**Hand-over after the visit to a builder of CNC wood routers**

He needs an air-cooled router spindle with automatic tool change, for 1,500 machines a year. They cut cabinet panels all day, and there is no coolant on the machine.

- **Cutting:** 3 Nm at any speed from 8,000 to 20,000 rpm, six minutes in every ten, in a 35 °C workshop. Side force up to 400 N, 50 mm in front of the spindle's mouth.
- **Tools:** ISO30 holders, 7:24, without drive keys, with SK30 pull studs to DIN 69872. They must be held with at least 2.5 kN, also when power or air fails. A holder that has run warm all day must still come out.
- **Supplies on the machine:** inverter of 380 V, 20 A, up to 800 Hz; 24 V DC; dry air at 5 to 6 bar. The screened cables are 12 mm (motor) and 8 mm (control) thick.
- **Signals:** the controller must tell a held tool, a freed tool and an empty spindle apart. It learns of standstill from the inverter.
- **Z slide:** six M8 screws in two rows 78 mm apart, at 75 mm pitch, and two 6 mm dowels 120 mm apart on one row. The cutter's axis lies 68 mm off the slide's face.
- **Room:** at most 620 mm long and 160 mm wide, standing 190 mm off the slide. The first 90 mm behind the mouth must pass a 115 mm opening in the dust hood.
- **Mass:** 30 kg at most, for the Z drive.
- **Surroundings:** fine wood dust everywhere, and more of it at the nose.

It should sell as a middle-priced spindle: dependable, without luxury.

The maker is a spindle works that lives from precise machining. It has no foundry, and only a few fitters who can do work by hand and gauge.

**Design reasoning**

## What the cut and the holder ask

- 3 Nm at 20,000 rpm is 6.3 kW. I rate the motor at 3.6 Nm up to 24,000 rpm, or 9 kW, and size the parts that carry the torque for twice that.
- 400 N at 50 mm tilts the holder with 20 Nm. A pull of 3.2 kN on the taper's 15.9 mm radius resists with 51 Nm.
- Without keys, friction must carry the torque. At a friction of 0.1, 3.2 kN on this taper holds about 16 Nm, against a 7.2 Nm peak.
- The side force loads the front bearings with 400 × 380 / 282 = 540 N.

So the pull is set at 3.2 kN, above the 2.5 kN asked.

## Choices that shape the spindle

| Question | Taken | What loses, and why |
|---|---|---|
| Holding the tool | Disc springs, released by air | A piston that holds by air drops the tool when the air fails |
| Release force | Two 98 mm pistons in line | With the axis 68 mm off the slide, one barrel can be about 128 mm, with a 106 mm bore: 4.4 kN at 5 bar. Discs and return springs take 4.8 kN |
| Release reaction | A cylinder that floats and catches the shaft | A fixed cylinder sends the discs' 4.1 kN through bearings preloaded to 140 N |
| Cooling | Separate 24 V fan | A fan on the shaft turns at a third of top speed at 8,000 rpm, where full torque is still needed, and the pusher needs the shaft's rear end |
| Poles | Four, 24,000 rpm at 800 Hz | Two poles need about twice the 7 mm of iron behind the slots: a 114 mm core in a 122 mm tube |
| Front bearing bore | 40 mm | An M35 thread leaves about 0.7 mm round the 31.75 mm mouth. A 45 mm bore reaches 1.44 million mm × rpm, too near the 1.5 million I allow for grease |
| Body | Extrusion | Fins 2 mm thick and nearly 200 mm long in closed ducts are too thin for a sand casting, and no cutter reaches them |

## A motor inside the 68 mm axis height

The stator is 120 mm long with a 62 mm bore, and the air gap is 0.4 mm. At 3.6 Nm the rotor's surface carries a shear of only 5 kPa (torque over twice the rotor's volume). At 380 V and 20 A, 9 kW needs efficiency times power factor of 0.68. Both stay to be tested.

The cage has 22 copper bars brazed into two end rings. Each bar's slot opens to the air gap by 1 mm, so no closed iron bridge leads flux past the bar.

The core is shrunk into the body's tube. Twenty-two fins stand on that tube in the ducts. The fan blows forward past the cylinder, through the ducts and out between the ribs at the body's front end.

## Bearings and a slim nose

Two 7008 bearings sit back to back in a steel nose and locate the shaft. Their speed figure is 54 × 24,000 = 1.3 million. Two 7007 at the rear slide in their seat against a wave spring as the shaft warms.

The nose is 102 mm across until 105 mm behind the mouth, so it passes the dust hood. Seal air at 2 bar goes through a 1.6 mm orifice and the motor, round the front bearings, and out of a labyrinth with a 0.5 mm gap.

The seal cover must press on the front bearings' outer rings with a nip of 0.05 mm. A matched pair can be 0.5 mm narrower than its nominal 30 mm, ten times the nip, so without a ring each cover would have to be ground to its own bearings by a skilled fitter. A graded ring between cover and bearings takes up the difference. It is 2 mm thick for bearings of full width. The works keeps it from 1.9 to 2.6 mm in steps of 0.02 mm, which leaves 0.1 mm at each end for the turned lengths. The ring to pick is the depth from the cover's seat to the bearing, less 5.95 mm. The steps and the cover's 6 mm spigot, held to 0.01 mm, together shift the nip by at most 0.02 mm.

## Clamping without air

Two stacks of 32 nested disc pairs push the drawbar rearward. Each has a rate of 300 N/mm, so the two in series give 150 N/mm. The preload of 2.91 kN plus 2 mm × 150 N/mm gives 3.2 kN on a tool, and 4.1 kN when open.

Four petals close behind the pull stud in a 21 mm bore. They open in a 26 mm recess, 6 mm further forward. The ejector then pushes the holder out by 0.5 mm.

Bar and discs weigh about 0.53 kg over a 187 mm span. Pinned at its ends, that span would whirl near 24,000 rpm, right at top speed. A guide bush between the stacks halves the span.

## Letting go without hurting the bearings

At 5 bar the pistons give (7,229 + 7,543) mm² × 0.5 MPa = 7.4 kN. At full stroke the discs take 4.1 kN and the six return springs 0.7 kN, which leaves 2.6 kN for a stuck holder.

The pusher crosses its running gap, 1 mm on an empty spindle and 3 mm with a tool. The cylinder then floats back 1 mm, until its catch plate bears on the collar nut on the shaft. The force closes inside the shaft, and only the float springs' 0.16 kN reaches the bearings. The 10 mm piston stroke ends on the barrel, with 6.7 mm left in each stack before its discs are flat. An orifice in the pusher blows air down the drawbar to clean the taper.

## Three states from two sensors

Both sensors read a 1.5 mm rim on the target nut, and each should be on only within 1 mm of its place, which is still to be tested. An empty spindle draws back 2 mm further than a clamped one, so neither sensor is on. Each sits on a slider with 2 mm of setting each way, reached through a window.

## Pieces and how they are made at 1,500 a year

| Pieces | Material | Process | What it asks of the shape |
|---|---|---|---|
| Body, rear cover, fan shroud | Aluminium 6063-T6 | Extrude, saw, mill | One section over the length; stock in the bore |
| Nose, rear seat, nuts, spacers, graded ring, catch plate | 42CrMo4 | Turn, drill; grind the seats and the ring's faces | Seat, shoulder and flange ground in one holding |
| Shaft | 20MnCr5 | Turn, gun-drill, case-harden, grind, balance | Reliefs at shoulders, lead-in cones |
| Drawbar, ejector, bush, sleeve, spring nut, pusher | 42CrMo4 | Turn; harden where they rub or are struck | Thread run-outs, spanner flats |
| Petals | Spring steel | Turn a ring, slit, harden, grind, part by wire | Four from one ring |
| Seal cover, flinger | Stainless 303 | Turn, drill | Cover's spigot 6 mm long, held to 0.01 mm |
| Cylinder, pistons, air block | Aluminium 6061-T6 | Turn or mill, anodise | Lead-ins for O-rings |
| Cores | Electrical steel NO20 | Stamp and stack | Teeth far wider than the sheet |
| Bars; end rings | Copper ETP; CuCr1Zr | Saw; turn; braze | 0.1 mm gap for the filler |
| Terminal box, lid, hood | PA6-GF30 V0 | Injection mould | 1° draft, even walls |
| Access plate, grille, baffle, sliders | Steel DC01 | Laser, bend where needed | Holes clear of bends |
| Winding | Copper | Wind, insert, impregnate | Room in the slots for liners |
| Terminal studs | Brass C360 | Turn | Knurled foot |
| Return and float springs | Spring steel | Coil | Closed ends, clear of solid length |
| Gaskets; apron | Foam; NBR | Die-cut; laser-cut | Flat outlines |

Bearings, disc springs, O-rings, fan, sensors, glands, air elbows, terminal strip and screws are bought.

## Building it from both ends

1. Shrink the wound stator into the body and key it with a set screw.
2. Shrink the rotor onto the shaft; fit nose, front bearings, locknut, the graded ring that the depth gauge picks, seal cover and flinger; pass the shaft through the stator and screw on the nose.
3. Add rear seat, wave spring, rear bearings and catch plate.
4. Slide in the drawbar with gripper, discs and bush; add collar nut and target nut; trim the balance.
5. Build up the cylinder, then sensors, rear cover, shroud and fan.
6. Fit air block and access plate, then the terminal box, wire it and close it.
7. Take the access plate off again and set the sensors with a holder; test earth, insulation, leaks and run-out.

## Against the brief

| Target | Verdict |
|---|---|
| 3 Nm, 8,000 to 20,000 rpm, six minutes in ten, 35 °C | Rated 3.6 Nm to 24,000 rpm; torque and heating to be tested |
| 400 N at 50 mm | Holder stays seated: 20 Nm against 51 Nm at the taper; bearing life to be tested |
| Pull of 2.5 kN, kept without power or air | By calculation, yes when new: 3.2 kN from springs, 2.96 kN with discs at DIN 2093's lower limit of −7.5 %. What friction and long use take from the 0.46 kN left is to be measured |
| Warm holder comes out | 2.6 kN spare at 5 bar; to be tested |
| ISO30 holders, SK30 studs | Met: 7:24 socket with a 31.75 mm mouth, no keys; hooks close to 10 mm behind the stud's 13 mm knob |
| Inverter 380 V, 20 A, 800 Hz | Frequency met; current to be tested |
| 24 V, air, cables | Met: fan and sensors for 24 V, release at 5 bar, glands that grip 10 to 13 mm and 6 to 9 mm. But the machine must add a release valve with the lock set out below, and a 2 bar regulator for the seal air |
| Three states told apart | By the layout, yes; the sensors' switching range to be tested |
| Slide's holes, axis at 68 mm | Met: six M8 at 75 mm pitch in rows 78 mm apart, two 6 mm dowel holes 120 mm apart on one row, axis at 68 mm |
| 620 × 160 × 190 mm | Met: 549 × 140 × 169 mm |
| Dust hood, 115 mm over 90 mm | Met: 102 mm over 105 mm |
| 30 kg | Met: about 25 kg |
| Dust kept out | To be tested |
| 1,500 a year, no foundry, few fitters | No castings, and nothing ground to fit; one ring is picked by depth gauge. Fitters' hours for gauging, balancing and sensor setting are to be worked out |
| Middle price | Not costed; bought parts and machining times must be priced before release |

What I accept, and what stays open:

- While the cylinder floats, most of the seal air escapes at the catch plate instead of the nose. This is open: the dust test must include tool changes, and if dust gets in, the catch plate needs a seal that bridges the 1 mm float.
- The works must stock the graded ring in 36 thicknesses, and new front bearings need a fresh pick.
- The gripper needs grease every month.
- The spindle has no rotation sensor, so a safe release depends on the inverter's standstill signal. Most inverters judge standstill by their own output, so after a trip the signal can come while the shaft still coasts, and the cutter would fly out. So I deliver the spindle only for machines whose controller locks the release valve, and whose valve shuts by a spring when power fails. The lock holds until the inverter reports standstill, which must be proven on braked stops. After a trip or power cut it also holds for longer than the longest coast, counted from the trip or from the power's return. That coast is still to be measured, and no spindle is delivered before it is. The machine's builder must also agree to the lock; his consent is still to be got.

design.py (build123d, millimetres) builds the pieces and their assembly, and ends with product, the parts list, where each made piece names the folder of its shop programs. Its other words: bodies: what moves as one, the first standing still; joins: how the copies of a body hold; joints: a tree, each at 0 in the pose drawn; after: joints that move first; stops: copies that meet at the end of a range; followers: pushed along until they touch; springs: their two ends; order: each copy with the way it comes from, and how far; show: about six seconds of the product at work; stands: false if it is held, hung or bolted down; mounted: what a wall, door or bench holds; part_of: the larger machine; in_place: wound, tied or threaded where it sits; yearly: how many are made in a year; spec: the ratings, loads, sizes and flows of such a product; harnesses: wires and cables with their ends, holds and runs, cut to length. Part 1 of 3:

FILE: design.py
"""Air-cooled 9 kW router spindle with automatic tool change, ISO30, long nose.

Pieces on the spindle's axis have z along it, from their front face rearward, and y up.
A name that ends in _AT is a distance from the mouth of the taper.
"""
from collections import namedtuple
from math import atan2, cos, degrees, radians, sin, sqrt, tan

from build123d import *


# ---- Housing
WIDTH, AXIS_H, FLAT_W, SOLE_W, CORNER_R = 140, 68, 76, 104, 2
HALF = WIDTH / 2
NOSE_AT, NOSE_D, NOSE_L, FLANGE_D, FLANGE_T = 9, 102, 96, 125, 11
BODY_AT, BODY_L, SKIN, TUBE_D, DUCT_R = NOSE_AT + NOSE_L + FLANGE_T, 220, 2.8, 122, 1
BODY_BORE, FRONT_REGISTER, SPIGOT_L, SPIGOT_PLAY = 100, 98, 5, 0.02  # the stator stops on the step between the bores
DUCT_FIN_W, DUCT_FIN_GAP, DUCT_FIN_SETBACK = 2, 2.5, 24
DUCT_FINS = [a for right in (-23, -17.5, -12, 12, 17.5, 23, 35.5, 54, 59.5, 65, 70.5) for a in (right, 180 - right)]
TOP_RIB, SIDE_RIB, LUG_W, WEB_W, WEB_ANGLE, FOOT_W, FOOT_SPAN = 30, 14, 8, 2.5, 29, 16, 78
CUTBACK_L, CUTBACK_DEPTH, LUG_CUTBACK = 16, 5, 14
CHANNEL_W, CHANNEL_DEPTH, GROOVES, GROOVE_PITCH, GROOVE_W, GROOVE_DEPTH = 8, 8, 10, 7, 2, 0.5
SEAM, COVER_L, COVER_WALL, COVER_SCREW_AT, LOW_SCREW_DROP = 1.5, 138, 3, 346, 13
TONGUE_L, TONGUE_INSET, TONGUE_BORE = 16, COVER_WALL + 0.2, 126
SEAT_AT = BODY_AT + BODY_L
COVER_AT = SEAT_AT + SEAM
SIDE_HOLES_AT = (272.5, 295.5, 309.5)
MOUNT_PITCH, SOLE_RELIEF = 75, 0.8  # six M8 and two dowels for the router's Z slide, which cover and shroud clear
PLATE_AT, PLATE_L, PLATE_T, PLATE_LEG, PLATE_EDGE = 385, 76, 1.21, 30, 6
WINDOW_W, WINDOW_L, WINDOW_R, APRON_T, APRON_W = 112, 58, 8, 1.5, 60
BAFFLE_AT, BAFFLE_T = COVER_AT + COVER_L, 0.76
SHROUD_AT, SHROUD_L, SHROUD_D, SHROUD_BORE = BAFFLE_AT + BAFFLE_T, 68, 135, 129
FINS, FIN_PITCH, FIN_W, BOSS_SQUARE, BOSS_W, BOSS_D, BOSS_L = 10, 8.5, 2.5, 101, 12, 7.8, 22
GRILLE_AT = SHROUD_AT + SHROUD_L
GRILLE_T, GRILLE_PCD, SLOT_RADII, SLOT_W, SPOKE_W = 2.28, 128, (23.5, 32, 40.5), 6, 7
FAN_D, FAN_L, FAN_HUB, FAN_SQUARE, FAN_FLANGE, FAN_HOLE = 92, 38, 42, 82.5, 4, 4.5  # standard 92 frame
GRILLE_BOSS_D = 7

# ---- Front bearings and labyrinth
SEAL_D, SEAL_T, SEAL_PCD, CONE_D, CONE_H = 99, 8, 89, 74, 3
FLINGER_AT, FLINGER_D, FLINGER_L = 0.5, 54, 12.5
LOCKNUT_D, LOCKNUT_L, LOCKNUT_PCD, LABYRINTH, NIP = 60, 12, 49, 0.5, 0.05  # the graded ring is picked to give this nip
GRADED_T = 2  # for bearings of full width; kept from 1.9 to 2.6 in steps of 0.02
FRONT_BORE, FRONT_D, FRONT_W, SPACER_L = 40, 68, 15, 16  # two 7008 back to back
SPACER_OFFSET = 0.015  # the shorter outer spacer takes back the preload that the journal's fit adds
INNER_LAND, OUTER_LAND, NOSE_WEB, NOSE_ROOM = 48, 61, 6, 92
BYPASS_PCD, AIR_SLOT_W, AIR_SLOT_DEPTH = 82, 6.35, 2  # seal air goes round the bearings
LOCKNUT_AT = FLINGER_AT + FLINGER_L
FRONT_AT = LOCKNUT_AT + LOCKNUT_L
SHOULDER_AT = FRONT_AT + 2 * FRONT_W + SPACER_L

# ---- Four-pole induction motor: 3.6 Nm up to 9 kW at 24,000 rpm, S6-60%, 380 V, 800 Hz
CORE_AT, CORE_L, STATOR_BORE, AIR_GAP, STATOR_SHRINK = 156, 120, 62, 0.4, 0.1
SLOTS, TOOTH_W, SLOT_IN, SLOT_OUT, SLOT_MOUTH, END_TURN_L, END_TURN_D = 24, 3.6, 32.5, 43, 2, 22, 90
ROTOR_D, ROTOR_BORE, ROTOR_SHRINK = STATOR_BORE - 2 * AIR_GAP, 40, 0.05
BARS, BAR_D, BAR_PCD, BRAZE_GAP, RING_D, RING_T = 22, 4.5, 54, 0.1, 60.8, 8
BAR_MOUTH = 1  # each bar's slot is open to the air gap, so that no iron bridges the flux past the bar
RING_BORE = ROTOR_BORE + ROTOR_SHRINK + 0.03  # centres the cage on the shaft
LEADS_AT, GROMMET_D, GROMMET_L = 286, 15, 17
STATOR_SCREW_AT, STATOR_SCREW_L, KEYWAY_W, KEYWAY_R = 258, 10, 5.2, 48.5  # its tip keys the core

# ---- Rear bearings
REAR_AT, REAR_BORE, REAR_D, REAR_W, WAVE_L, WAVE_BORE = 316, 35, 62, 14, 5, 53  # two 7007 in tandem
SEAT_T, SEAT_HUB_D, SEAT_HUB_L, SEAT_BORE = 10, 74, 30, REAR_D + 0.01  # G6: the outer rings slide
COLLAR_AT, COLLAR_L, COLLAR_D, COLLAR_NECK, LIP_T, LIP_BORE = REAR_AT + 2 * REAR_W, 21, 52, 43, 3, 20
LIP_AT = COLLAR_AT + COLLAR_L - LIP_T

# ---- Shaft: ISO30 socket, 7:24, without drive keys
GAUGE_D, TAPER, THROAT_D = 31.75, 7 / 24, 17.5
TAPER_L = (GAUGE_D - THROAT_D) / TAPER
RECESS_AT, RECESS_D, LOCK_AT, LOCK_D, STACK_BORE = 51, 26, 61, 21, 25.5
SHAFT_L, NUT_PITCH, RELIEF_W, JOURNAL_FIT = LIP_AT - 0.5, 1.5, 3, 0.002  # 2 to 8 microns tight in P4 rings
HOLD_AT, HOLD_L, HOLD_FLATS = 124, 16, 41  # a spanner holds the shaft here while the front nuts are tightened

# ---- Drawbar, for the SK30 pull stud of DIN 69872: knob 13, neck 9, 15 degree shoulder 19 and end 24 behind the holder
HOLDER_L, KNOB_D, STUD_ANGLE, STUD_SHOULDER, STUD_END = 47.8, 13, 15, 19, 24
OVERTRAVEL, DRAW_STROKE, KNOCK_OUT = 2, 8, 0.5  # the stroke counts from the empty spindle, OVERTRAVEL behind clamped
SLIDE_PLAY, CENTRE_PLAY = 0.1, 0.03
PETAL_L, PETAL_D, PETAL_BORE, HEAD_L, HEAD_LEAD, HOOK_D, HOOK_Z = 48, 16.6, 13.6, 5.5, 2.5, 10, 8.3
FOOT_Z, FOOT_BORE, SLIT_W, PETAL_SWING = 38, 10.1, 1.2, 4  # open, the hooks clear 13.5
GARTER_Z, GARTER_SEAT, GARTER_COIL, GARTER_WIRE, GARTER_GROOVE_W = 44.5, 15.4, 2.4, 0.5, 3.15
PETAL_AT = HOLDER_L + STUD_SHOULDER + OVERTRAVEL - HOOK_Z
SLEEVE_AT, SLEEVE_L, DRAWBAR_D, DRAWBAR_BORE, DRAWBAR_FLATS, FLATS_L, STUB_L = 141, 12, 12.1, 3, 10.5, 23, 12
EJECTOR_AT, EJECTOR_BORE, EJECTOR_GUIDE = HOLDER_L + STUD_END + DRAW_STROKE - KNOCK_OUT, 6, 12
EJECTOR_L, EJECTOR_HEAD, EJECTOR_COLLAR = (z - EJECTOR_AT for z in (SLEEVE_AT - 0.5, PETAL_AT + FOOT_Z, PETAL_AT + PETAL_L + 0.5))
DRAWBAR_AT = EJECTOR_AT + EJECTOR_L - STUB_L
DISC_D, DISC_BORE, DISC_T, DISC_PAIRS, STACK_ROOM = 23, 12.2, 1.25, 32, 187  # two stacks, whose ends stand on their rims; 3.2 kN clamped, 4.1 kN open
BUSH_L, BUSH_BEVEL, BUSH_PLAY = 5.5, 0.4, 0.05  # the rotor's shrink fit takes up to 0.02 of the play in the shaft
STACK_AT, STACK_L = SLEEVE_AT + SLEEVE_L, (STACK_ROOM - BUSH_L) / 2
BUSH_AT = STACK_AT + STACK_L
SPRING_NUT_AT, NECK_D, SPANNER, SPANNER_L = STACK_AT + STACK_ROOM, 19, 17, 6
DRAW_ROOM = DRAW_STROKE + 1
TARGET_AT, TARGET_D, TARGET_T, TARGET_L, RIM_T, RIM_H = COLLAR_AT + COLLAR_L + DRAW_ROOM, 56, 4, 11, 1.5, 5
DRAWBAR_L = TARGET_AT + TARGET_L - 1 - DRAWBAR_AT

# ---- Two-stage release cylinder, 7.4 kN at 5 bar; it floats back onto the collar nut to spare the bearings
CYLINDER_D, PISTON_D, PISTON_T, PISTON_PLAY, STEM_D, TIE_PCD = 120, 98, 11, 0.15, 20, 109
FLOAT, PUSHER_GAP = 1, 1  # running gaps at the collar and at the target nut
PISTON_STROKE = FLOAT + PUSHER_GAP + DRAW_STROKE
CATCH_AT, CATCH_T, FLOAT_PCD, GUIDE_D, GUIDE_L = SEAT_AT + SEAT_T, 7, 82, 6, 25
BARREL_AT, BARREL_L, CHAMBER_D, PORT_FLAT = CATCH_AT + CATCH_T, 75, 62, 58.5
PUSHER_AT, PUSHER_HEAD, PUSHER_L = TARGET_AT + TARGET_L + PUSHER_GAP, 14, 47
PISTON_AT, STEM_L, GALLERY_D, GALLERY_L = PUSHER_AT + PUSHER_HEAD, 30, 14, 6
CHAMBER_L = PISTON_AT - PISTON_STROKE - BARREL_AT
STEM_AT = PISTON_AT + PISTON_T
STAGE_AT, STAGE_L, STAGE_SPIGOT, STAGE_FLOOR = BARREL_AT + BARREL_L, 32, 10, 2
CAP_AT, CAP_T, CAP_RECESS, CAP_RECESS_DEPTH = STAGE_AT + STAGE_L, 7, 50, 1.5
CAP_SPIGOT = CAP_AT - STEM_AT - STEM_L - PISTON_T
CORD, SEAL_GROOVE_W, SEAL_GROOVE_DEPTH, SMALL_CORD, SMALL_SEAT = 3, 4.15, 2.65, 1.5, 1.15  # metric NBR O-rings, squeezed 12% and 23%
STEM_GROOVE_D = STEM_D - PISTON_PLAY + 2 * SEAL_GROOVE_DEPTH
Spring = namedtuple("Spring", "wire outer active_coils free_length fitted_length")
RETURN_SPRING, FLOAT_SPRING, RETURN_PCD = Spring(1.5, 10, 16.5, 55, 42.5), Spring(1.3, 9.5, 6, 23, GUIDE_L - CATCH_T), 80

# ---- Sensors: each is on only within 1 mm of the target's rim, and slides 2 each way to be set through the window
SENSOR_D, SENSOR_PITCH, SENSOR_L, SENSOR_GAP, SENSOR_SEAT, SENSOR_SLIDE = 5, 0.5, 30, 0.5, 59, 4
RIM_AT = TARGET_AT + TARGET_T - RIM_T / 2
SENSORS = ((45, RIM_AT - OVERTRAVEL), (135, RIM_AT - DRAW_STROKE - FLOAT))  # tool clamped, gripper open
SLIDER_L, SLIDER_W, SLIDER_T, SLIDER_R, SLIDER_NOSE, SLIDER_SLOT, SLIDER_SCREWS = 59, 12, 2.66, 2, 8, 3.4, (35, 44)
CRANK, CRANK_ANGLE, CRANK_R = 7, 30, 2.5  # the slider's foot lies in a pocket, so that the cable can bend under the cover
POCKET_X, POCKET, POCKET_DEPTH = 6, (36, SLIDER_W + 3, 5), CRANK + SLIDE_PLAY

# ---- Air block and terminal box
PORTS_AT, PORT_SPAN, BLOCK_W, BLOCK_L, BLOCK_H, BLOCK_SCREW_SPAN = 414, 16, 32, 28, 17, 17
DUCT, DUCT_SLOT_L = (PORT_SPAN / 2, PORT_FLAT - 5), 14  # seal air in the barrel's wall
PLATE_OPENING = (BLOCK_W + 3, BLOCK_L + 2 * FLOAT + 2, 1)
BOX_AT, BOX_L, BOX_W, BASE_H, LID_H, LID_CHAMFER, BOX_R = 228, 85, 62, 13, 15, 2, 3
HOOD_X, HOOD_L, HOOD_H, GLAND_SPAN, GLAND_H = BOX_L + 1.6, 45, 30, 28, 15
PANELS_X, PANEL_L, PANEL_W, PANEL_DEPTH = (101, 115), 10, 48, 0.6
LID_SCREWS_X, HOOD_SCREW_X, WELL_D, BUTTON_X, BUTTON_H = (34, 70), 101, 6.2, 24, 6.3
GASKET_T, GASKET_GAP, GASKET_W, HOOD_GASKET_T = 1.5, 1, 3.5, 3  # closed-cell foam, squeezed by a third
LID_Z = BASE_H + GASKET_GAP
WALL, DRAFT, GLAND_WALL, POST_D, PILOT_D, PAD_D = 2.5, 1, 3, 6.5, 2.1, 8
PASSAGE_W, PASSAGE_H, COLLAR_X, TAB_X, TAB_T = 36, 22, HOOD_X - 2.5, 74, 3.5
STUD_PITCH, STUD_BOSS_D, STUD_BOSS_H, BARRIER_T, BARRIER_L, BARRIER_H = 19, 11, 10, 2, 12, 25
STUDS = [(24 + STUD_PITCH * k, -21) for k in range(3)]
STUD_FOOT_D, STUD_FOOT_L, STUD_COLLAR_D, STUD_COLLAR_T, TERMINAL_NUT, LEAD_NUT, RING_LUG_T = 6, 7, 11, 3, 4.7, 2.5, 1
STRIP_X, STRIP_Y, STRIP_SPAN, STRIP_W, STRIP_H, STRIP_EAR = 50, 21, 40, 11, 9.5, 2.5
STRIP_WAYS, STRIP_PITCH, STRIP_ROWS = 12, 2.54, 6
PARTITION_Y, NOTCH_X, NOTCH_W, NOTCH_Z = 10.5, 46, 7, 18  # the thermistor's leads pass the notch
BOX_SCREWS, TAB_SCREWS = ([(x, y) for x in xs for y in (-9.5, 9.5)] for xs in ((9, HOOD_SCREW_X), (TAB_X + 4.3,)))
EARTH, EARTH_SPOT = (20, 10.5), 0.3  # the earth stud's lower nut seats on a bare spot face
MOTOR_ENTRY, SIGNAL_ENTRY, SIGNAL_GROMMET_D = (LEADS_AT - BOX_AT, 0), (90, 0), 8.2
ENTRY_BOSS_D, ENTRY_BOSS_H, SIGNAL_GROMMET_L = 13, 8, 5  # the boss lifts the grommet, and is flared below for the cables' bend

# ---- Wiring
LEAD_D, PAIR_D, FAN_LEAD_D, SENSOR_CABLE_D, MOTOR_CABLE_D, CONTROL_CABLE_D = 3.1, 2.7, 3.4, 2.9, 11.9, 7.9  # a pair is two PTFE wires in a sleeve
SIGNAL_CABLES = (PAIR_D, SENSOR_CABLE_D, SENSOR_CABLE_D)
CHANNEL_GROMMET_AT, CABLE_GAP, COVER_NOTCH_L = 330, 15.875, 18  # the cables leave the channel between the top tongues
MOUNT_ANGLE, MOUNT_H, MOUNT_FLOOR, FAN_TIES_AT = 69, 4.5, 1.5, (390, 442)  # tie mounts on the cylinder, with the fan's plug between two
CLIP_T, CLIP_W, CLIP_REACH = 0.8, 6, 7
GLAND_BORE, GLAND_L, INSERT_Z, INSERT_L = 14, 23, 9, 9

# ---- Threads: diameter, pitch, and where they begin and end on their piece
Thread = namedtuple("Thread", "d pitch start end")
SHAFT_FRONT = Thread(FRONT_BORE, NUT_PITCH, 0, FRONT_AT + 1 - RELIEF_W)
SHAFT_REAR = Thread(REAR_BORE, NUT_PITCH, COLLAR_AT - 1 + RELIEF_W, SHAFT_L)
FLINGER_THREAD = SHAFT_FRONT._replace(end=FLINGER_L)
LOCKNUT_THREAD = SHAFT_FRONT._replace(end=LOCKNUT_L)
COLLAR_THREAD = SHAFT_REAR._replace(start=0, end=COLLAR_L - LIP_T - RELIEF_W)
EJECTOR_IN = Thread(10, 1, EJECTOR_L - STUB_L - 2, EJECTOR_L)
DRAWBAR_FRONT = EJECTOR_IN._replace(start=0, end=STUB_L - 2)
DRAWBAR_REAR = Thread(12, 1.25, SPRING_NUT_AT + 5 - DRAWBAR_AT, DRAWBAR_L)
SPRING_NUT_THREAD = DRAWBAR_REAR._replace(start=7, end=TARGET_AT - SPRING_NUT_AT)
TARGET_THREAD = DRAWBAR_REAR._replace(start=0, end=TARGET_L)
PUSHER_THREAD = Thread(12, 1.75, PUSHER_HEAD + PISTON_T + GALLERY_L - 1, PUSHER_L)
STEM_THREAD = PUSHER_THREAD._replace(start=GALLERY_L, end=25)
BUTTON_THREAD = Thread(8, 0.75, -9, 0)
GLAND_THREAD, GLAND_NUT = Thread(20, 1.5, -9, 0), 3.5  # EN 60423
FILTER_THREAD = Thread(5, 0.8, -4, 0)
STUD_THREAD = Thread(5, 0.8, STUD_COLLAR_T + 1.3, STUD_COLLAR_T + 12)


# ---- Places. A place's z axis points out of the face that it lies on.
def ring_of(pcd, count, start=0):
    return [(pcd / 2 * cos(a), pcd / 2 * sin(a)) for a in (radians(start + 360 * k / count) for k in range(count))]


def on_front(points, z=0):
    return [Pos(x, y, z) * Rot(180, 0, 0) for x, y in points]


def on_rear(points, z):
    return [Pos(x, y, z) for x, y in points]


def on_side(angle, radius, z, aside=0):
    return Rot(0, 0, angle) * Pos(radius, aside, z) * Rot(0, 90, 0)


def on_top(x, height, z):
    return on_side(90, height, z, -x)


CHAMFER_R = (HALF + FLAT_W / 2) / sqrt(2)
LOW_ANGLE = degrees(atan2(HALF - SOLE_W / 2, AXIS_H - FLAT_W / 2))
LOW_LUGS = [Pos(side * HALF, -FLAT_W / 2) * Rot(0, 0, 90 - side * (90 + LOW_ANGLE)) * Pos(0, -side * LOW_SCREW_DROP) for side in (1, -1)]


def cover_screw_places(z):
    return [on_side(a, CHAMFER_R, z) for a in (45, 135)] + [lug * Pos(0, 0, z) * Rot(0, 90, 0) for lug in LOW_LUGS]


SEAL_SCREWS, BYPASSES = ring_of(SEAL_PCD, 8), ring_of(BYPASS_PCD, 2, 22.5)
NOSE_SCREWS = ring_of(113, 8, 22.5)
SEAT_SCREWS = NOSE_SCREWS[::2]
TIES, GUIDES, VENTS = ring_of(TIE_PCD, 6), ring_of(FLOAT_PCD, 3, 90), ring_of(FLOAT_PCD, 3, 30)
RETURNS = ring_of(RETURN_PCD, 3, 70) + ring_of(RETURN_PCD, 3, 110)
BOSSES, GRILLE_SCREWS, FAN_SCREWS = ring_of(BOSS_SQUARE * sqrt(2), 4, 45), ring_of(GRILLE_PCD, 4, 45), ring_of(FAN_SQUARE * sqrt(2), 4)
PORTS, BLOCK_SCREWS = ring_of(PORT_SPAN, 2), ring_of(BLOCK_SCREW_SPAN, 2, 90)  # seal air, release air
LEAD_WAYS, SIGNAL_WAYS = ring_of(8, 4, 180), ring_of(4.4, 3)  # U, V, W, thermistor; fan, tool clamped, gripper open
MOUNTS = [on_side(a, CYLINDER_D / 2, z) for a, z in ((MOUNT_ANGLE, SENSORS[0][1]), *[(180 - MOUNT_ANGLE, z) for z in (SENSORS[1][1], *FAN_TIES_AT)])]

# ---- Hole tables. A pitch makes a tapped hole, flat a counterbore.
Holes = namedtuple("Holes", "places d depth pitch flat", defaults=(0, False))
POINT = tan(radians(31)) / 2  # length of a drill's point for each mm of its diameter
M3_SINK, M5_SINK, BLOCK_SINK = 3.3, 5.5, 5.8
EARTH_PLACE = on_top(EARTH[1], HALF, BOX_AT + EARTH[0] - BODY_AT)
BODY_HOLES = {
    "nose screws": Holes(on_front(NOSE_SCREWS), 5, 13, 0.8),
    "foot holes": Holes(on_front([(s * FOOT_SPAN / 2, 11 - AXIS_H) for s in (1, -1)]), 5, 13, 0.8),
    "seat screws": Holes(on_rear(SEAT_SCREWS, BODY_L), 5, 13, 0.8),
    "mounting holes": Holes([on_side(270, AXIS_H, BODY_L / 2 + k * MOUNT_PITCH, s * FOOT_SPAN / 2) for s in (1, -1) for k in (-s, 0, s)], 8, 16, 1.25),
    "dowel holes": Holes([on_side(270, AXIS_H, BODY_L / 2 + k * (MOUNT_PITCH - 15), FOOT_SPAN / 2) for k in (-1, 1)], 6, 10),
    "box screws": Holes([on_top(y, HALF, BOX_AT + x - BODY_AT) for x, y in BOX_SCREWS + TAB_SCREWS], 4, 10.5, 0.7),
    "earth stud": Holes([EARTH_PLACE], 5, 12, 0.8),
    "earth spot face": Holes([EARTH_PLACE], 10, EARTH_SPOT, flat=True),
    "stator screw": Holes([on_top(0, HALF - CHANNEL_DEPTH, STATOR_SCREW_AT - BODY_AT)], 5, 16, 0.8),
    "lead hole": Holes([on_top(0, HALF, LEADS_AT - BODY_AT)], GROMMET_D, 22, flat=True),
    "side holes": Holes([on_side(180, HALF, z - BODY_AT) for z in SIDE_HOLES_AT], 5, 8, 0.8),
    "cover screws": Holes([p * Pos(0, 0, -TONGUE_INSET) for p in cover_screw_places(COVER_SCREW_AT - BODY_AT)], 4, 8, 0.7)}
NOSE_HOLES = {
    "seal cover screws": Holes(on_front(SEAL_SCREWS, SEAL_T + NIP), 3, 7, 0.5),
    "seal air": Holes(on_front(BYPASSES, SEAL_T + NIP), 8, SHOULDER_AT + NOSE_WEB - NOSE_AT - SEAL_T + 0.5),
    "flange holes": Holes(on_rear(NOSE_SCREWS, NOSE_L + FLANGE_T), 5.5, FLANGE_T + 1),
    "counterbores": Holes(on_front(NOSE_SCREWS, NOSE_L), 10, M5_SINK, flat=True)}
SEAL_COVER_HOLES = {
    "screw holes": Holes(on_front(SEAL_SCREWS), 3.4, SEAL_T + 1),
    "counterbores": Holes(on_front(SEAL_SCREWS), 6, M3_SINK, flat=True)}
FLINGER_HOLES = {"spanner holes": Holes([on_side(a, FLINGER_D / 2, 3.3) for a in range(0, 360, 90)], 3.5, 3)}
LOCKNUT_HOLES = {
    "spanner holes": Holes(on_front(ring_of(LOCKNUT_PCD, 4)), 4, 4),
    "balancing holes": Holes(on_front(ring_of(LOCKNUT_PCD, 8, 22.5)), 4, 4.5, 0.7)}  # grub screws here and in the collar nut trim the built spindle
END_RING_HOLES = {"bar holes": Holes(on_rear(ring_of(BAR_PCD, BARS), RING_T), BAR_D + BRAZE_GAP, RING_T + 0.5)}
SEAT_HOLES = {
    "flange holes": Holes(on_rear(SEAT_SCREWS, SEAT_T), 5.5, SEAT_T + 1),
    "counterbores": Holes(on_rear(SEAT_SCREWS, SEAT_T), 9, M5_SINK, flat=True),
    "seal air": Holes(on_rear(VENTS, SEAT_T), 5.5, SEAT_T + SPIGOT_L + 1),
    "guide screws": Holes(on_rear(GUIDES, SEAT_T), 5, SEAT_T + SPIGOT_L + 2, 0.8)}
COLLAR_HOLES = {
    "set screws": Holes([on_side(a, COLLAR_D / 2, 13.2) for a in (90, 270)], 3, 10.5, 0.5),
    "spanner holes": Holes([on_side(a, COLLAR_D / 2, 16) for a in (0, 180)], 4, 4),
    "balancing holes": Holes([on_side(22.5 + 45 * k, COLLAR_D / 2, 16) for k in range(8)], 4, 4, 0.7)}
CATCH_HOLES = {
    "seal air": Holes(on_rear(VENTS, CATCH_T), 5.5, CATCH_T + 1),
    "guide holes": Holes(on_rear(GUIDES, CATCH_T), GUIDE_D + 0.1, CATCH_T + 1),
    "tie bolts": Holes(on_rear(TIES, CATCH_T), 6, CATCH_T + 2, 1)}
SENSOR_PLACES = [on_side(a, SENSOR_SEAT, z - BARREL_AT) * Rot(0, 0, 180) for a, z in SENSORS]  # x runs rearward
BARREL_HOLES = {
    "tie bolts, front half": Holes(on_front(TIES), 6.6, BARREL_L / 2 + 1),
    "tie bolts, rear half": Holes(on_rear(TIES, BARREL_L), 6.6, BARREL_L / 2 + 1),
    "guide pockets": Holes(on_front(GUIDES), 11, GUIDE_L - CATCH_T + 6),
    "spring pockets": Holes(on_rear(RETURNS, CHAMBER_L), 10.5, RETURN_SPRING.fitted_length - PISTON_STROKE, flat=True),
    "seal air port": Holes([on_top(PORT_SPAN / 2, PORT_FLAT, PORTS_AT - BARREL_AT)], 1.6, 5),  # meters 60 l/min at 2 bar
    "release air port": Holes([on_top(-PORT_SPAN / 2, PORT_FLAT, PORTS_AT - BARREL_AT)], 4, 15),
    "block screws": Holes([on_top(0, PORT_FLAT, PORTS_AT - BARREL_AT + z) for _, z in BLOCK_SCREWS], 3, 5.6, 0.5),
    "seal air duct": Holes(on_front([DUCT]), 6.6, PORTS_AT - BARREL_AT + 2.5),
    "sensors": Holes(SENSOR_PLACES, SENSOR_D + SENSOR_SLIDE, SENSOR_SEAT - CHAMBER_D / 2 + 1),
    "slider screws": Holes([p * Pos(x, 0) for p in SENSOR_PLACES for x in SLIDER_SCREWS], 3, 5.7, 0.5),
    "tie mounts": Holes([Pos(0, 0, -BARREL_AT) * p for p in MOUNTS[:-1]], 3, 5.6, 0.5)}
SLIDER_HOLES = {"sensor": Holes([Pos(0, 0, SLIDER_T - CRANK)], SENSOR_D, 2 * SLIDER_T, SENSOR_PITCH)}
BREATHER = on_side(210, CYLINDER_D / 2, STAGE_FLOOR + 2.5)
STAGE_HOLES = {
    "tie bolts": Holes(on_rear(TIES, STAGE_L), 6.6, STAGE_L + 1),
    "filter": Holes([BREATHER], FILTER_THREAD.d, 5.3, FILTER_THREAD.pitch),
    "breather": Holes([BREATHER], 2.5, 12),
    "tie mount": Holes([Pos(0, 0, -STAGE_AT) * MOUNTS[-1]], 3, 5.6, 0.5)}
CAP_HOLES = {"tie bolts": Holes(on_rear(TIES, CAP_T), 6.6, CAP_T + 1)}
STEM_HOLES = {"air way": Holes([on_side(0, STEM_D / 2, GALLERY_L / 2)], 3, STEM_D + 1)}
PUSHER_HOLES = {"air way": Holes([on_side(0, PUSHER_THREAD.d / 2, PUSHER_HEAD + PISTON_T + GALLERY_L / 2)], 3, PUSHER_THREAD.d + 1)}
BLOCK_HOLES = {
    "G1/8 ports": Holes(on_rear(PORTS, BLOCK_H), 9.73, 9, 0.907),  # ISO 228
    "air ways": Holes(on_front(PORTS), 4, 10),
    "O-ring seats": Holes(on_front(PORTS), 8.5, SMALL_SEAT, flat=True),
    "screw holes": Holes(on_rear(BLOCK_SCREWS, BLOCK_H), 3.4, BLOCK_H + 1),
    "counterbores": Holes(on_rear(BLOCK_SCREWS, BLOCK_H), 6, BLOCK_SINK, flat=True)}
PLATE_SCREWS = [on_side(a, CHAMFER_R, z) for a in (45, 135) for z in (PLATE_EDGE, PLATE_L - PLATE_EDGE)]
PLATE_HOLES = {"screw holes": Holes([p * Pos(0, 0, PLATE_T) for p in PLATE_SCREWS], 4.8, 2 * PLATE_T)}
COVER_HOLES = {
    "cover screws": Holes(cover_screw_places(COVER_SCREW_AT - COVER_AT), 4.5, COVER_WALL + 1),
    "plate screws": Holes([Pos(0, 0, PLATE_AT - COVER_AT) * p for p in PLATE_SCREWS], 4, 11, 0.7),
    "shroud screws": Holes(on_rear(BOSSES, COVER_L), 4, 10, 0.7)}
SHROUD_HOLES = {
    "screw holes": Holes(on_front(BOSSES), 4.5, BOSS_L + 1),
    "screw flutes": Holes(on_rear(BOSSES, SHROUD_L), 8.2, SHROUD_L - BOSS_L, flat=True),
    "grille screws": Holes(on_rear(GRILLE_SCREWS, SHROUD_L), 3, 8, 0.5)}
GRILLE_HOLES = {
    "screw holes": Holes(on_rear(GRILLE_SCREWS, GRILLE_T), 3.4, 2 * GRILLE_T),
    "fan screws": Holes(on_rear(FAN_SCREWS, GRILLE_T), FAN_HOLE, 2 * GRILLE_T)}
BUTTON_PLACE = Pos(BUTTON_X, BOX_W / 2) * Rot(DRAFT, 0, 0) * Pos(0, 0, BUTTON_H) * Rot(-90, 0, 0)
LID_HOLES = {"release button": Holes([BUTTON_PLACE], BUTTON_THREAD.d + 0.2, WALL + 1)}
GLAND_PLACES = [Pos(HOOD_X + HOOD_L, s * GLAND_SPAN / 2) * Rot(0, -DRAFT, 0) * Pos(0, 0, GLAND_H) * Rot(0, 90, 0) for s in (1, -1)]
HOOD_HOLES = {"glands": Holes(GLAND_PLACES, GLAND_THREAD.d + 0.5, GLAND_WALL + 1)}

# ---- Features that many pieces share; each works on the part that is being built
CUT = Mode.SUBTRACT
UP = (Align.CENTER, Align.CENTER, Align.MIN)


def rod(d, z0, z1, mode=Mode.ADD):
    with Locations((0, 0, z0)):
        Cylinder(d / 2, z1 - z0, align=UP, mode=mode)


def bore(d, z0, z1):
    rod(d, z0, z1, CUT)


def turned(*corners, mode=Mode.ADD):
    """Revolves a half section whose corners are (diameter, z)."""
    with BuildSketch(Plane.XZ) as half:
        Polygon(*[(d / 2, z) for d, z in corners], align=None)
    revolve(half.sketch, Axis.Z, mode=mode)


def bevel(size, *corners):
    """Chamfers the round edges at (diameter, z)."""
    circles = edges().filter_by(GeomType.CIRCLE)
    chamfer([e for e in circles for d, z in corners if abs(2 * e.radius - d) + (e.arc_center - (0, 0, z)).length < 0.001], size)


def drill(table):
    for places, d, depth, pitch, flat in table.values():
        core, deep = round(d - pitch, 1), depth + 3 * pitch
        with Locations(*places):
            bore(d, -depth, 0)
            if pitch:
                bore(core, -deep, 0)
            if not flat:
                with Locations(Pos(0, 0, -deep) * Rot(180, 0, 0)):
                    Cone(core / 2, 0, core * POINT, align=UP, mode=CUT)


def groove(outer, inner, z0, width):
    turned((inner, z0), (outer, z0), (outer, z0 + width), (inner, z0 + width), mode=CUT)


def piston_seal_groove(middle):
    groove(PISTON_D, PISTON_D - 2 * SEAL_GROOVE_DEPTH, middle - SEAL_GROOVE_W / 2, SEAL_GROOVE_W)


def flats(across, z0, z1):
    with Locations((0, across, z0), (0, -across, z0)):
        Box(2 * across, across, z1 - z0, align=UP, mode=CUT)


def hexagon(across, z0, z1, mode=Mode.ADD):
    with BuildSketch(Plane.XY.offset(z0)) as section:
        RegularPolygon(across / 2, 6, major_radius=False)
    extrude(section.sketch, z1 - z0, mode=mode)


def drafted(x0, x1, width, radius, z0, z1, mode=Mode.ADD, y=0):
    """A rounded block that narrows from z0 to z1."""
    with BuildSketch(Plane.XY.offset(z0)) as plan, Locations(((x0 + x1) / 2, y)):
        RectangleRounded(x1 - x0, width, radius)
    extrude(plan.sketch, z1 - z0, taper=DRAFT, mode=mode)


def pins(points, d, z0, z1, mode=Mode.ADD):
    """Drafted pins, d across at z1 and wider toward z0."""
    with Locations(*(on_rear(points, z0) if z1 > z0 else on_front(points, z0))):
        Cone(d / 2 + abs(z1 - z0) * tan(radians(DRAFT)), d / 2, abs(z1 - z0), align=UP, mode=mode)


def make_ring(outer, inner, length):
    with BuildPart() as ring:
        rod(outer, 0, length)
        bore(inner, 0, length)
    return ring.part


# ---- Housing
def outline(inset=0):
    """The eight-sided section of body and rear cover, or a line inset from it."""
    right = [(SOLE_W / 2, -AXIS_H), (HALF, -FLAT_W / 2), (HALF, FLAT_W / 2), (FLAT_W / 2, HALF)]
    with BuildSketch() as section:
        Polygon(*right, *[(-x, y) for x, y in reversed(right)], align=None)
        if inset:
            offset(amount=-inset, kind=Kind.INTERSECTION)
        else:
            fillet(section.vertices(), CORNER_R)
            with GridLocations(WIDTH, GROOVE_PITCH, 2, GROOVES):
                Rectangle(2 * GROOVE_DEPTH, GROOVE_W, mode=CUT)
    return section.sketch


def wide_ribs():
    with BuildSketch() as ribs:
        Rectangle(2 * WIDTH, SIDE_RIB)
        Rectangle(TOP_RIB, WIDTH, align=(Align.CENTER, Align.MIN))
    return ribs.sketch


def body_section(bore_d=FRONT_REGISTER):
    with BuildSketch() as ducts:
        add(outline(SKIN))
        Circle(TUBE_D / 2, mode=CUT)
        add(wide_ribs(), mode=CUT)
        with GridLocations(FOOT_SPAN, 0, 2, 1):
            Rectangle(FOOT_W, WIDTH, align=(Align.CENTER, Align.MAX), mode=CUT)
        for angle in (WEB_ANGLE, -WEB_ANGLE):
            Rectangle(2 * WIDTH, WEB_W, rotation=angle, mode=CUT)
        with Locations(*LOW_LUGS, *[Rot(0, 0, a) * Pos(CHAMFER_R, 0) for a in (45, 135)]):
            Rectangle(HALF, LUG_W, mode=CUT)
        fillet(ducts.vertices(), DUCT_R)
    with BuildSketch() as section:
        add(outline())
        add(ducts.sketch, mode=CUT)
        Circle(bore_d / 2, mode=CUT)
        with Locations((0, HALF)):
            RectangleRounded(CHANNEL_W, 2 * CHANNEL_DEPTH, DUCT_R, mode=CUT)
    return section.sketch


def duct_fins():
    """They stand on the stator's tube, and are cut away at the air outlets and the tongues"""
    with BuildSketch() as fins:
        with Locations(*[Rot(0, 0, a) * Pos(TUBE_D / 2 - 1, 0) for a in DUCT_FINS]):
            Rectangle(HALF, DUCT_FIN_W, align=(Align.MIN, Align.CENTER))
        add(outline(SKIN + DUCT_FIN_GAP), mode=Mode.INTERSECT)
        fillet(fins.vertices(), DUCT_R / 2)
    return fins.sketch


def air_outlets():
    """What is cut from the body's front end, so that the cooling air leaves between the ribs."""
    with BuildSketch() as outlets:
        Circle(WIDTH)
        add(outline(CUTBACK_DEPTH), mode=CUT)
        with Locations(*LOW_LUGS):
            Rectangle(2 * LUG_CUTBACK, LUG_W + 2 * DUCT_R)
        add(wide_ribs(), mode=CUT)
    return outlets.sketch


STATOR_SEAT = [(FRONT_REGISTER, CORE_AT - BODY_AT), (BODY_BORE, CORE_AT - BODY_AT), (BODY_BORE, BODY_L - 1.5), (BODY_BORE + 3 * tan(radians(30)), BODY_L)]


def make_body():
    with BuildPart() as body:
        extrude(body_section(), BODY_L + TONGUE_L)
        extrude(Pos(0, 0, DUCT_FIN_SETBACK) * duct_fins(), BODY_L + SEAM - DUCT_FIN_SETBACK)
        turned(*STATOR_SEAT, (FRONT_REGISTER, BODY_L), mode=CUT)
        extrude(air_outlets(), CUTBACK_L, mode=CUT)
        for inset, z in ((SEAM, BODY_L), (TONGUE_INSET, BODY_L + SEAM)):  # the seam, and tongues for the rear cover
            with BuildSketch(Plane.XY.offset(z)):
                Circle(WIDTH)
                add(outline(inset), mode=CUT)
            extrude(amount=TONGUE_L, mode=CUT)
        bore(TONGUE_BORE, BODY_L, BODY_L + TONGUE_L)
        with Locations((0, HALF, BODY_L + SEAM)):
            Box(CABLE_GAP, HALF, TONGUE_L, align=UP, mode=CUT)
        drill(BODY_HOLES)
    return body.part


def make_nose():
    end, shoulder = NOSE_L + FLANGE_T + SPIGOT_L, SHOULDER_AT - NOSE_AT
    with BuildPart() as nose:
        rod(NOSE_D, 0, NOSE_L)
        rod(FLANGE_D, NOSE_L, NOSE_L + FLANGE_T)
        rod(FRONT_REGISTER - SPIGOT_PLAY, NOSE_L + FLANGE_T, end)
        bore(SEAL_D, 0, SEAL_T + NIP)
        bore(FRONT_D, 0, shoulder)
        bore(OUTER_LAND, 0, end)
        bore(NOSE_ROOM, shoulder + NOSE_WEB, end)
        bevel(0.5, (NOSE_D, 0), (FLANGE_D, NOSE_L), (FLANGE_D, NOSE_L + FLANGE_T), (FRONT_REGISTER - SPIGOT_PLAY, end), (FRONT_D, SEAL_T + NIP))
        drill(NOSE_HOLES)
    return nose.part


def make_seal_cover():
    end = FRONT_AT - GRADED_T - NOSE_AT
    with BuildPart() as cover:
        rod(SEAL_D - 0.2, 0, SEAL_T)
        turned((0, 0), (CONE_D, 0), (CONE_D - CONE_H, -CONE_H), (0, -CONE_H))
        rod(FRONT_D - SLIDE_PLAY, SEAL_T, end)  # clamps the outer rings through the graded ring
        bore(FLINGER_D + 2 * LABYRINTH, -CONE_H, end)
        bore(LOCKNUT_D + 2 * LABYRINTH, LOCKNUT_AT - NOSE_AT - LABYRINTH, end)
        bevel(0.4, (SEAL_D - 0.2, 0), (FRONT_D - SLIDE_PLAY, end))
        with BuildSketch(Plane.XY.offset(SEAL_T - AIR_SLOT_DEPTH)):
            SlotCenterPoint((0, 0), BYPASSES[0], AIR_SLOT_W)
        extrude(amount=end, mode=CUT)
        drill(SEAL_COVER_HOLES)
    return cover.part


def make_rear_seat():
    with BuildPart() as seat:
        rod(FLANGE_D, 0, SEAT_T)
        rod(BODY_BORE - SPIGOT_PLAY, -SPIGOT_L, 0)
        rod(SEAT_HUB_D, -SEAT_HUB_L, 0)
        bore(SEAT_BORE, REAR_AT - WAVE_L - SEAT_AT, SEAT_T)
        bore(WAVE_BORE - 1, -SEAT_HUB_L, SEAT_T)
        bevel(0.5, (FLANGE_D, SEAT_T), (BODY_BORE - SPIGOT_PLAY, -SPIGOT_L), (SEAT_HUB_D, -SEAT_HUB_L), (SEAT_BORE, SEAT_T))
        drill(SEAT_HOLES)
    return seat.part


def cover_section():
    with BuildSketch() as section:
        with Locations(*[Pos(x, y) * Rot(0, 0, a) for (x, y), a in zip(BOSSES, (45, 135, 180 + LOW_ANGLE, -LOW_ANGLE))]):
            Circle(LUG_W / 2)
            Rectangle(HALF, LUG_W, align=(Align.MIN, Align.CENTER))
        add(outline(), mode=Mode.INTERSECT)
        add(outline() - outline(COVER_WALL))
        with Locations((0, -AXIS_H)):
            Rectangle(WIDTH, 2 * SOLE_RELIEF, mode=CUT)
    return section.sketch


def make_rear_cover():
    with BuildPart() as cover:
        extrude(cover_section(), COVER_L)
        extrude(outline(COVER_WALL), PLATE_AT - COVER_AT, mode=CUT)  # clears tongues and sensors
        with BuildSketch(Plane.XZ.offset(-HALF)), Locations((0, PLATE_AT + PLATE_L / 2 - COVER_AT)):
            RectangleRounded(WINDOW_W, WINDOW_L, WINDOW_R)
        extrude(amount=HALF, mode=CUT)
        with BuildSketch(Plane.XZ.offset(-HALF)):  # under the hood, a notch clears the cables
            SlotOverall(2 * COVER_NOTCH_L, CABLE_GAP, rotation=90)
        extrude(amount=COVER_WALL, mode=CUT)
        drill(COVER_HOLES)
    return cover.part


def make_access_plate():
    reach = PLATE_LEG / sqrt(2)
    with BuildPart() as plate:
        with BuildSketch():
            with BuildLine():
                FilletPolyline((-FLAT_W / 2 - reach, HALF - reach), (-FLAT_W / 2, HALF), (FLAT_W / 2, HALF), (FLAT_W / 2 + reach, HALF - reach), radius=CORNER_R)
                offset(amount=PLATE_T, side=Side.LEFT)
            make_face()
        extrude(amount=PLATE_L, dir=(0, 0, 1))
        with BuildSketch(Plane.XZ.offset(-HALF)), Locations((0, PORTS_AT - PLATE_AT)):
            RectangleRounded(*PLATE_OPENING)
        extrude(amount=-PLATE_T, mode=CUT)
        drill(PLATE_HOLES)
    return plate.part


def make_apron():
    """Rubber under the access plate, closing the gap round the air block"""
    with BuildPart() as apron:
        with BuildSketch():
            RectangleRounded(APRON_W, BLOCK_L + 11, 3)
            Rectangle(BLOCK_W + 0.2, BLOCK_L + 2 * FLOAT + 0.2, mode=CUT)
        extrude(amount=APRON_T)
    return apron.part


def make_baffle():
    """Shuts the cover's corners round the shroud, so that all the fan's air goes through the ducts"""
    with BuildPart() as baffle:
        extrude(outline(2 * GROOVE_DEPTH), BAFFLE_T)
        bore(SHROUD_BORE, 0, BAFFLE_T)
        with Locations(*BOSSES):
            bore(SHROUD_HOLES["screw holes"].d, 0, BAFFLE_T)
    return baffle.part


def shroud_section():
    offsets = [(k - (FINS - 1) / 2) * FIN_PITCH for k in range(FINS)]
    with BuildSketch() as section:
        for place in offsets:
            tip = min(HALF, HALF + FLAT_W / 2 - FIN_W - abs(place))  # the outermost fins follow the cover's chamfer
            foot = min(tip, AXIS_H - SOLE_RELIEF)
            with Locations((place, (tip - foot) / 2)):
                RectangleRounded(FIN_W, tip + foot, 0.6)
            if abs(place) > FIN_PITCH:  # a plain band along each side
                with Locations((0, place)):
                    RectangleRounded(2 * tip, FIN_W, 0.6)
        with Locations(*[(s * (FINS + 1) / 2 * FIN_PITCH, SOLE_RELIEF - AXIS_H) for s in (1, -1)]):
            RectangleRounded(FIN_W, AXIS_H - BOSS_SQUARE / 2, 0.6, align=(Align.CENTER, Align.MIN))
        Circle(SHROUD_D / 2)
        for angle in (45, -45):
            Rectangle(BOSS_SQUARE * sqrt(2), BOSS_W, rotation=angle)
        with Locations(*BOSSES):
            Circle(BOSS_D / 2)
        Circle(SHROUD_BORE / 2, mode=CUT)
        with Locations(*GRILLE_SCREWS):
            Circle(GRILLE_BOSS_D / 2)
    return section.sketch


def make_shroud():
    with BuildPart() as shroud:
        extrude(shroud_section(), SHROUD_L)
        drill(SHROUD_HOLES)
    return shroud.part


def make_grille():
    with BuildPart() as grille:
        with BuildSketch():
            Circle(SHROUD_D / 2)
            for radius in SLOT_RADII:
                spoke = degrees((SPOKE_W + SLOT_W) / radius)
                with BuildLine(mode=Mode.PRIVATE):
                    arc = CenterArc((0, 0), radius, 45 + spoke / 2, 90 - spoke)
                with PolarLocations(0, 4):
                    SlotArc(arc, SLOT_W, mode=CUT)
        extrude(amount=GRILLE_T)
        drill(GRILLE_HOLES)
    return grille.part


# ---- Shaft and motor
def journal(d, shoulder, z, end, lead):
    """Corners of a press seat, in rising z: a shoulder at z, its relief, the seat and a lead-in cone at its end."""
    way, neck = (1 if end > z else -1), round(d) - 0.5
    return [(shoulder, z), (neck, z), (neck, z + way * RELIEF_W), (d, z + way * RELIEF_W), (d, end - way * lead), (round(d) - 0.2, end)][::way]


JOURNALS = [journal(FRONT_BORE + JOURNAL_FIT, INNER_LAND, SHOULDER_AT, SHAFT_FRONT.end + RELIEF_W, 1),
            journal(ROTOR_BORE + ROTOR_SHRINK, INNER_LAND, CORE_AT - RING_T, CORE_AT + CORE_L + RING_T + 4, 4),
            journal(REAR_BORE + JOURNAL_FIT, ROTOR_BORE - 0.2, REAR_AT, SHAFT_REAR.start - RELIEF_W, 1)]
FRONT_RELIEF, REAR_RELIEF = SHAFT_FRONT.d - 2.3, SHAFT_REAR.d - 2.3


def make_shaft():
    with BuildPart() as shaft:
        turned((0, 0), (SHAFT_FRONT.d, 0), (SHAFT_FRONT.d, SHAFT_FRONT.end), (FRONT_RELIEF, SHAFT_FRONT.end), (FRONT_RELIEF, SHAFT_FRONT.end + RELIEF_W),
               *sum(JOURNALS, []), (REAR_RELIEF, SHAFT_REAR.start - RELIEF_W), (REAR_RELIEF, SHAFT_REAR.start),
               (SHAFT_REAR.d, SHAFT_REAR.start), (SHAFT_REAR.d, SHAFT_L), (0, SHAFT_L))
        turned((0, 0), (GAUGE_D, 0), (THROAT_D, TAPER_L), (THROAT_D, RECESS_AT), (RECESS_D, RECESS_AT),
               (RECESS_D, LOCK_AT - (RECESS_D - LOCK_D) / 2), (LOCK_D, LOCK_AT), (LOCK_D, SLEEVE_AT),
               (STACK_BORE, SLEEVE_AT), (STACK_BORE, SHAFT_L), (0, SHAFT_L), mode=CUT)
        bevel(1, (SHAFT_FRONT.d, 0), (SHAFT_REAR.d, SHAFT_L))
        flats(HOLD_FLATS, HOLD_AT, HOLD_AT + HOLD_L)
    return shaft.part


def make_flinger():
    """The outer of the two front nuts: it jams the locknut, throws dust off, and holds the shaft while the collar nut is turned."""
    with BuildPart() as flinger:
        rod(FLINGER_D, 0, FLINGER_L)
        bore(FLINGER_THREAD.d, 0, FLINGER_L)
        bevel(0.8, (FLINGER_D, 0))
        drill(FLINGER_HOLES)
    return flinger.part


def make_locknut():
    with BuildPart() as nut:
        rod(LOCKNUT_D, 0, LOCKNUT_L - 3)
        rod(INNER_LAND, 0, LOCKNUT_L)
        bore(LOCKNUT_THREAD.d, 0, LOCKNUT_L)
        bevel(0.4, (LOCKNUT_D, 0), (INNER_LAND, LOCKNUT_L))
        drill(LOCKNUT_HOLES)
    return nut.part


def make_inner_spacer():
    return make_ring(INNER_LAND, FRONT_BORE + CENTRE_PLAY, SPACER_L)


def make_outer_spacer():
    return make_ring(FRONT_D - SLIDE_PLAY, OUTER_LAND, SPACER_L - SPACER_OFFSET)


def make_graded_ring():
    """Lies between seal cover and front bearings, and is picked by thickness to suit their width."""
    return make_ring(FRONT_D - SLIDE_PLAY, LOCKNUT_D + 2 * LABYRINTH, GRADED_T)

def make_collar_nut():
    """Clamps the rear bearings; its collar takes the cylinder's reaction and its lip stops the drawbar. Two brass-tipped set screws lock it."""
    with BuildPart() as nut:
        rod(COLLAR_NECK, 0, COLLAR_L)
        rod(COLLAR_D, BARREL_AT + FLOAT - COLLAR_AT, COLLAR_L)
        bore(COLLAR_THREAD.d, 0, COLLAR_THREAD.end)
        bore(COLLAR_THREAD.d + 0.5, COLLAR_THREAD.end, COLLAR_L - LIP_T)
        bore(LIP_BORE, 0, COLLAR_L)
        bevel(0.4, (COLLAR_NECK, 0), (COLLAR_D, COLLAR_L))
        drill(COLLAR_HOLES)
    return nut.part


def stator_slots():
    inner, outer = (r * tan(radians(180 / SLOTS)) - TOOTH_W / 2 for r in (SLOT_IN, SLOT_OUT))
    with BuildSketch() as slots, PolarLocations(0, SLOTS, 180 / SLOTS):
        Polygon((SLOT_IN, -inner), (SLOT_OUT, -outer), (SLOT_OUT, outer), (SLOT_IN, inner), align=None)
    return slots.sketch


def make_stator_core(stock=0):
    with BuildPart() as core:
        with BuildSketch():
            Circle((BODY_BORE + STATOR_SHRINK) / 2 + stock)
            Circle(STATOR_BORE / 2, mode=CUT)
            add(stator_slots(), mode=CUT)
            with PolarLocations(SLOT_IN, SLOTS, 180 / SLOTS):
                Rectangle(2 * SLOT_MOUTH, SLOT_MOUTH, mode=CUT)
            with Locations((0, KEYWAY_R)):
                Rectangle(KEYWAY_W, KEYWAY_W, align=(Align.CENTER, Align.MIN), mode=CUT)
        extrude(amount=CORE_L)
    return core.part


def make_winding():
    with BuildPart() as winding:
        rod(END_TURN_D, -END_TURN_L, 0)
        rod(END_TURN_D, CORE_L, CORE_L + END_TURN_L)
        bore(STATOR_BORE + 2, -END_TURN_L, CORE_L + END_TURN_L)
        ends = winding.edges().filter_by(GeomType.CIRCLE).group_by(Axis.Z)
        fillet(ends[0] + ends[-1], 4)
        extrude(stator_slots(), CORE_L)
    return winding.part


def make_rotor_core(stock=0):
    with BuildPart() as core:
        with BuildSketch():
            Circle(ROTOR_D / 2 + stock)
            Circle(ROTOR_BORE / 2 - stock, mode=CUT)
            with PolarLocations(BAR_PCD / 2, BARS):
                Circle((BAR_D + BRAZE_GAP) / 2, mode=CUT)
                Rectangle(BAR_D, BAR_MOUTH, align=(Align.MIN, Align.CENTER), mode=CUT)
        extrude(amount=CORE_L)
    return core.part


def make_rotor_bar():
    with BuildPart() as bar:
        rod(BAR_D, 0, CORE_L + 2 * RING_T)
    return bar.part


def make_end_ring():
    with BuildPart() as ring:
        rod(RING_D, 0, RING_T)
        bore(RING_BORE, 0, RING_T)
        drill(END_RING_HOLES)
    return ring.part


# ---- Tool clamp
HOOK_FLANK = [(d, HOOK_Z + (d - KNOB_D) / 2 * tan(radians(STUD_ANGLE))) for d in (HOOK_D, PETAL_BORE)]


def petal_sector():
    with BuildSketch() as sector, Locations((SLIT_W / sqrt(2), 0)):
        Polygon((0, 0), (LOCK_D, -LOCK_D), (LOCK_D, LOCK_D), align=None)
    return sector.sketch


def make_petal():
    """A quarter of the gripper. It rocks on its foot: the garter spring on its tail opens it in the recess, and the bore shuts it behind the knob."""
    land = LOCK_D - SLIDE_PLAY
    ramp, tail_bore = (land - PETAL_D) / 2, FOOT_BORE + 2 * (PETAL_L - FOOT_Z) * tan(radians(PETAL_SWING))
    with BuildPart() as petal:
        turned((PETAL_BORE, 0), (land - 2 * HEAD_LEAD, 0), (land, HEAD_LEAD), (land, HEAD_L), (PETAL_D, HEAD_L + ramp),
               (PETAL_D, FOOT_Z - ramp), (land, FOOT_Z), (land, PETAL_L), (tail_bore, PETAL_L), (FOOT_BORE, FOOT_Z),
               (PETAL_BORE, FOOT_Z), *reversed(HOOK_FLANK), (HOOK_D, HOOK_Z / 2))
        groove(LOCK_D, GARTER_SEAT, GARTER_Z - GARTER_GROOVE_W / 2, GARTER_GROOVE_W)
        extrude(petal_sector(), PETAL_L, mode=Mode.INTERSECT)
    return petal.part


def make_ejector():
    """The petals' feet hook behind its head, whose face knocks the holder out; its collar guides the drawbar."""
    with BuildPart() as ejector:
        rod(PETAL_BORE - SLIDE_PLAY, 0, EJECTOR_HEAD)
        rod(FOOT_BORE - SLIDE_PLAY, 0, EJECTOR_COLLAR)
        rod(LOCK_D - CENTRE_PLAY, EJECTOR_COLLAR, EJECTOR_COLLAR + EJECTOR_GUIDE)
        rod(NECK_D, EJECTOR_COLLAR, EJECTOR_L)
        bevel(0.5, (PETAL_BORE - SLIDE_PLAY, 0), (LOCK_D - CENTRE_PLAY, EJECTOR_COLLAR), (NECK_D, EJECTOR_L))
        drill({"drawbar": Holes([Pos(0, 0, EJECTOR_L)], EJECTOR_IN.d, EJECTOR_L - EJECTOR_IN.start, EJECTOR_IN.pitch)})
        bore(EJECTOR_BORE, 0, EJECTOR_L)
        flats(SPANNER, EJECTOR_L - SPANNER_L, EJECTOR_L)
    return ejector.part
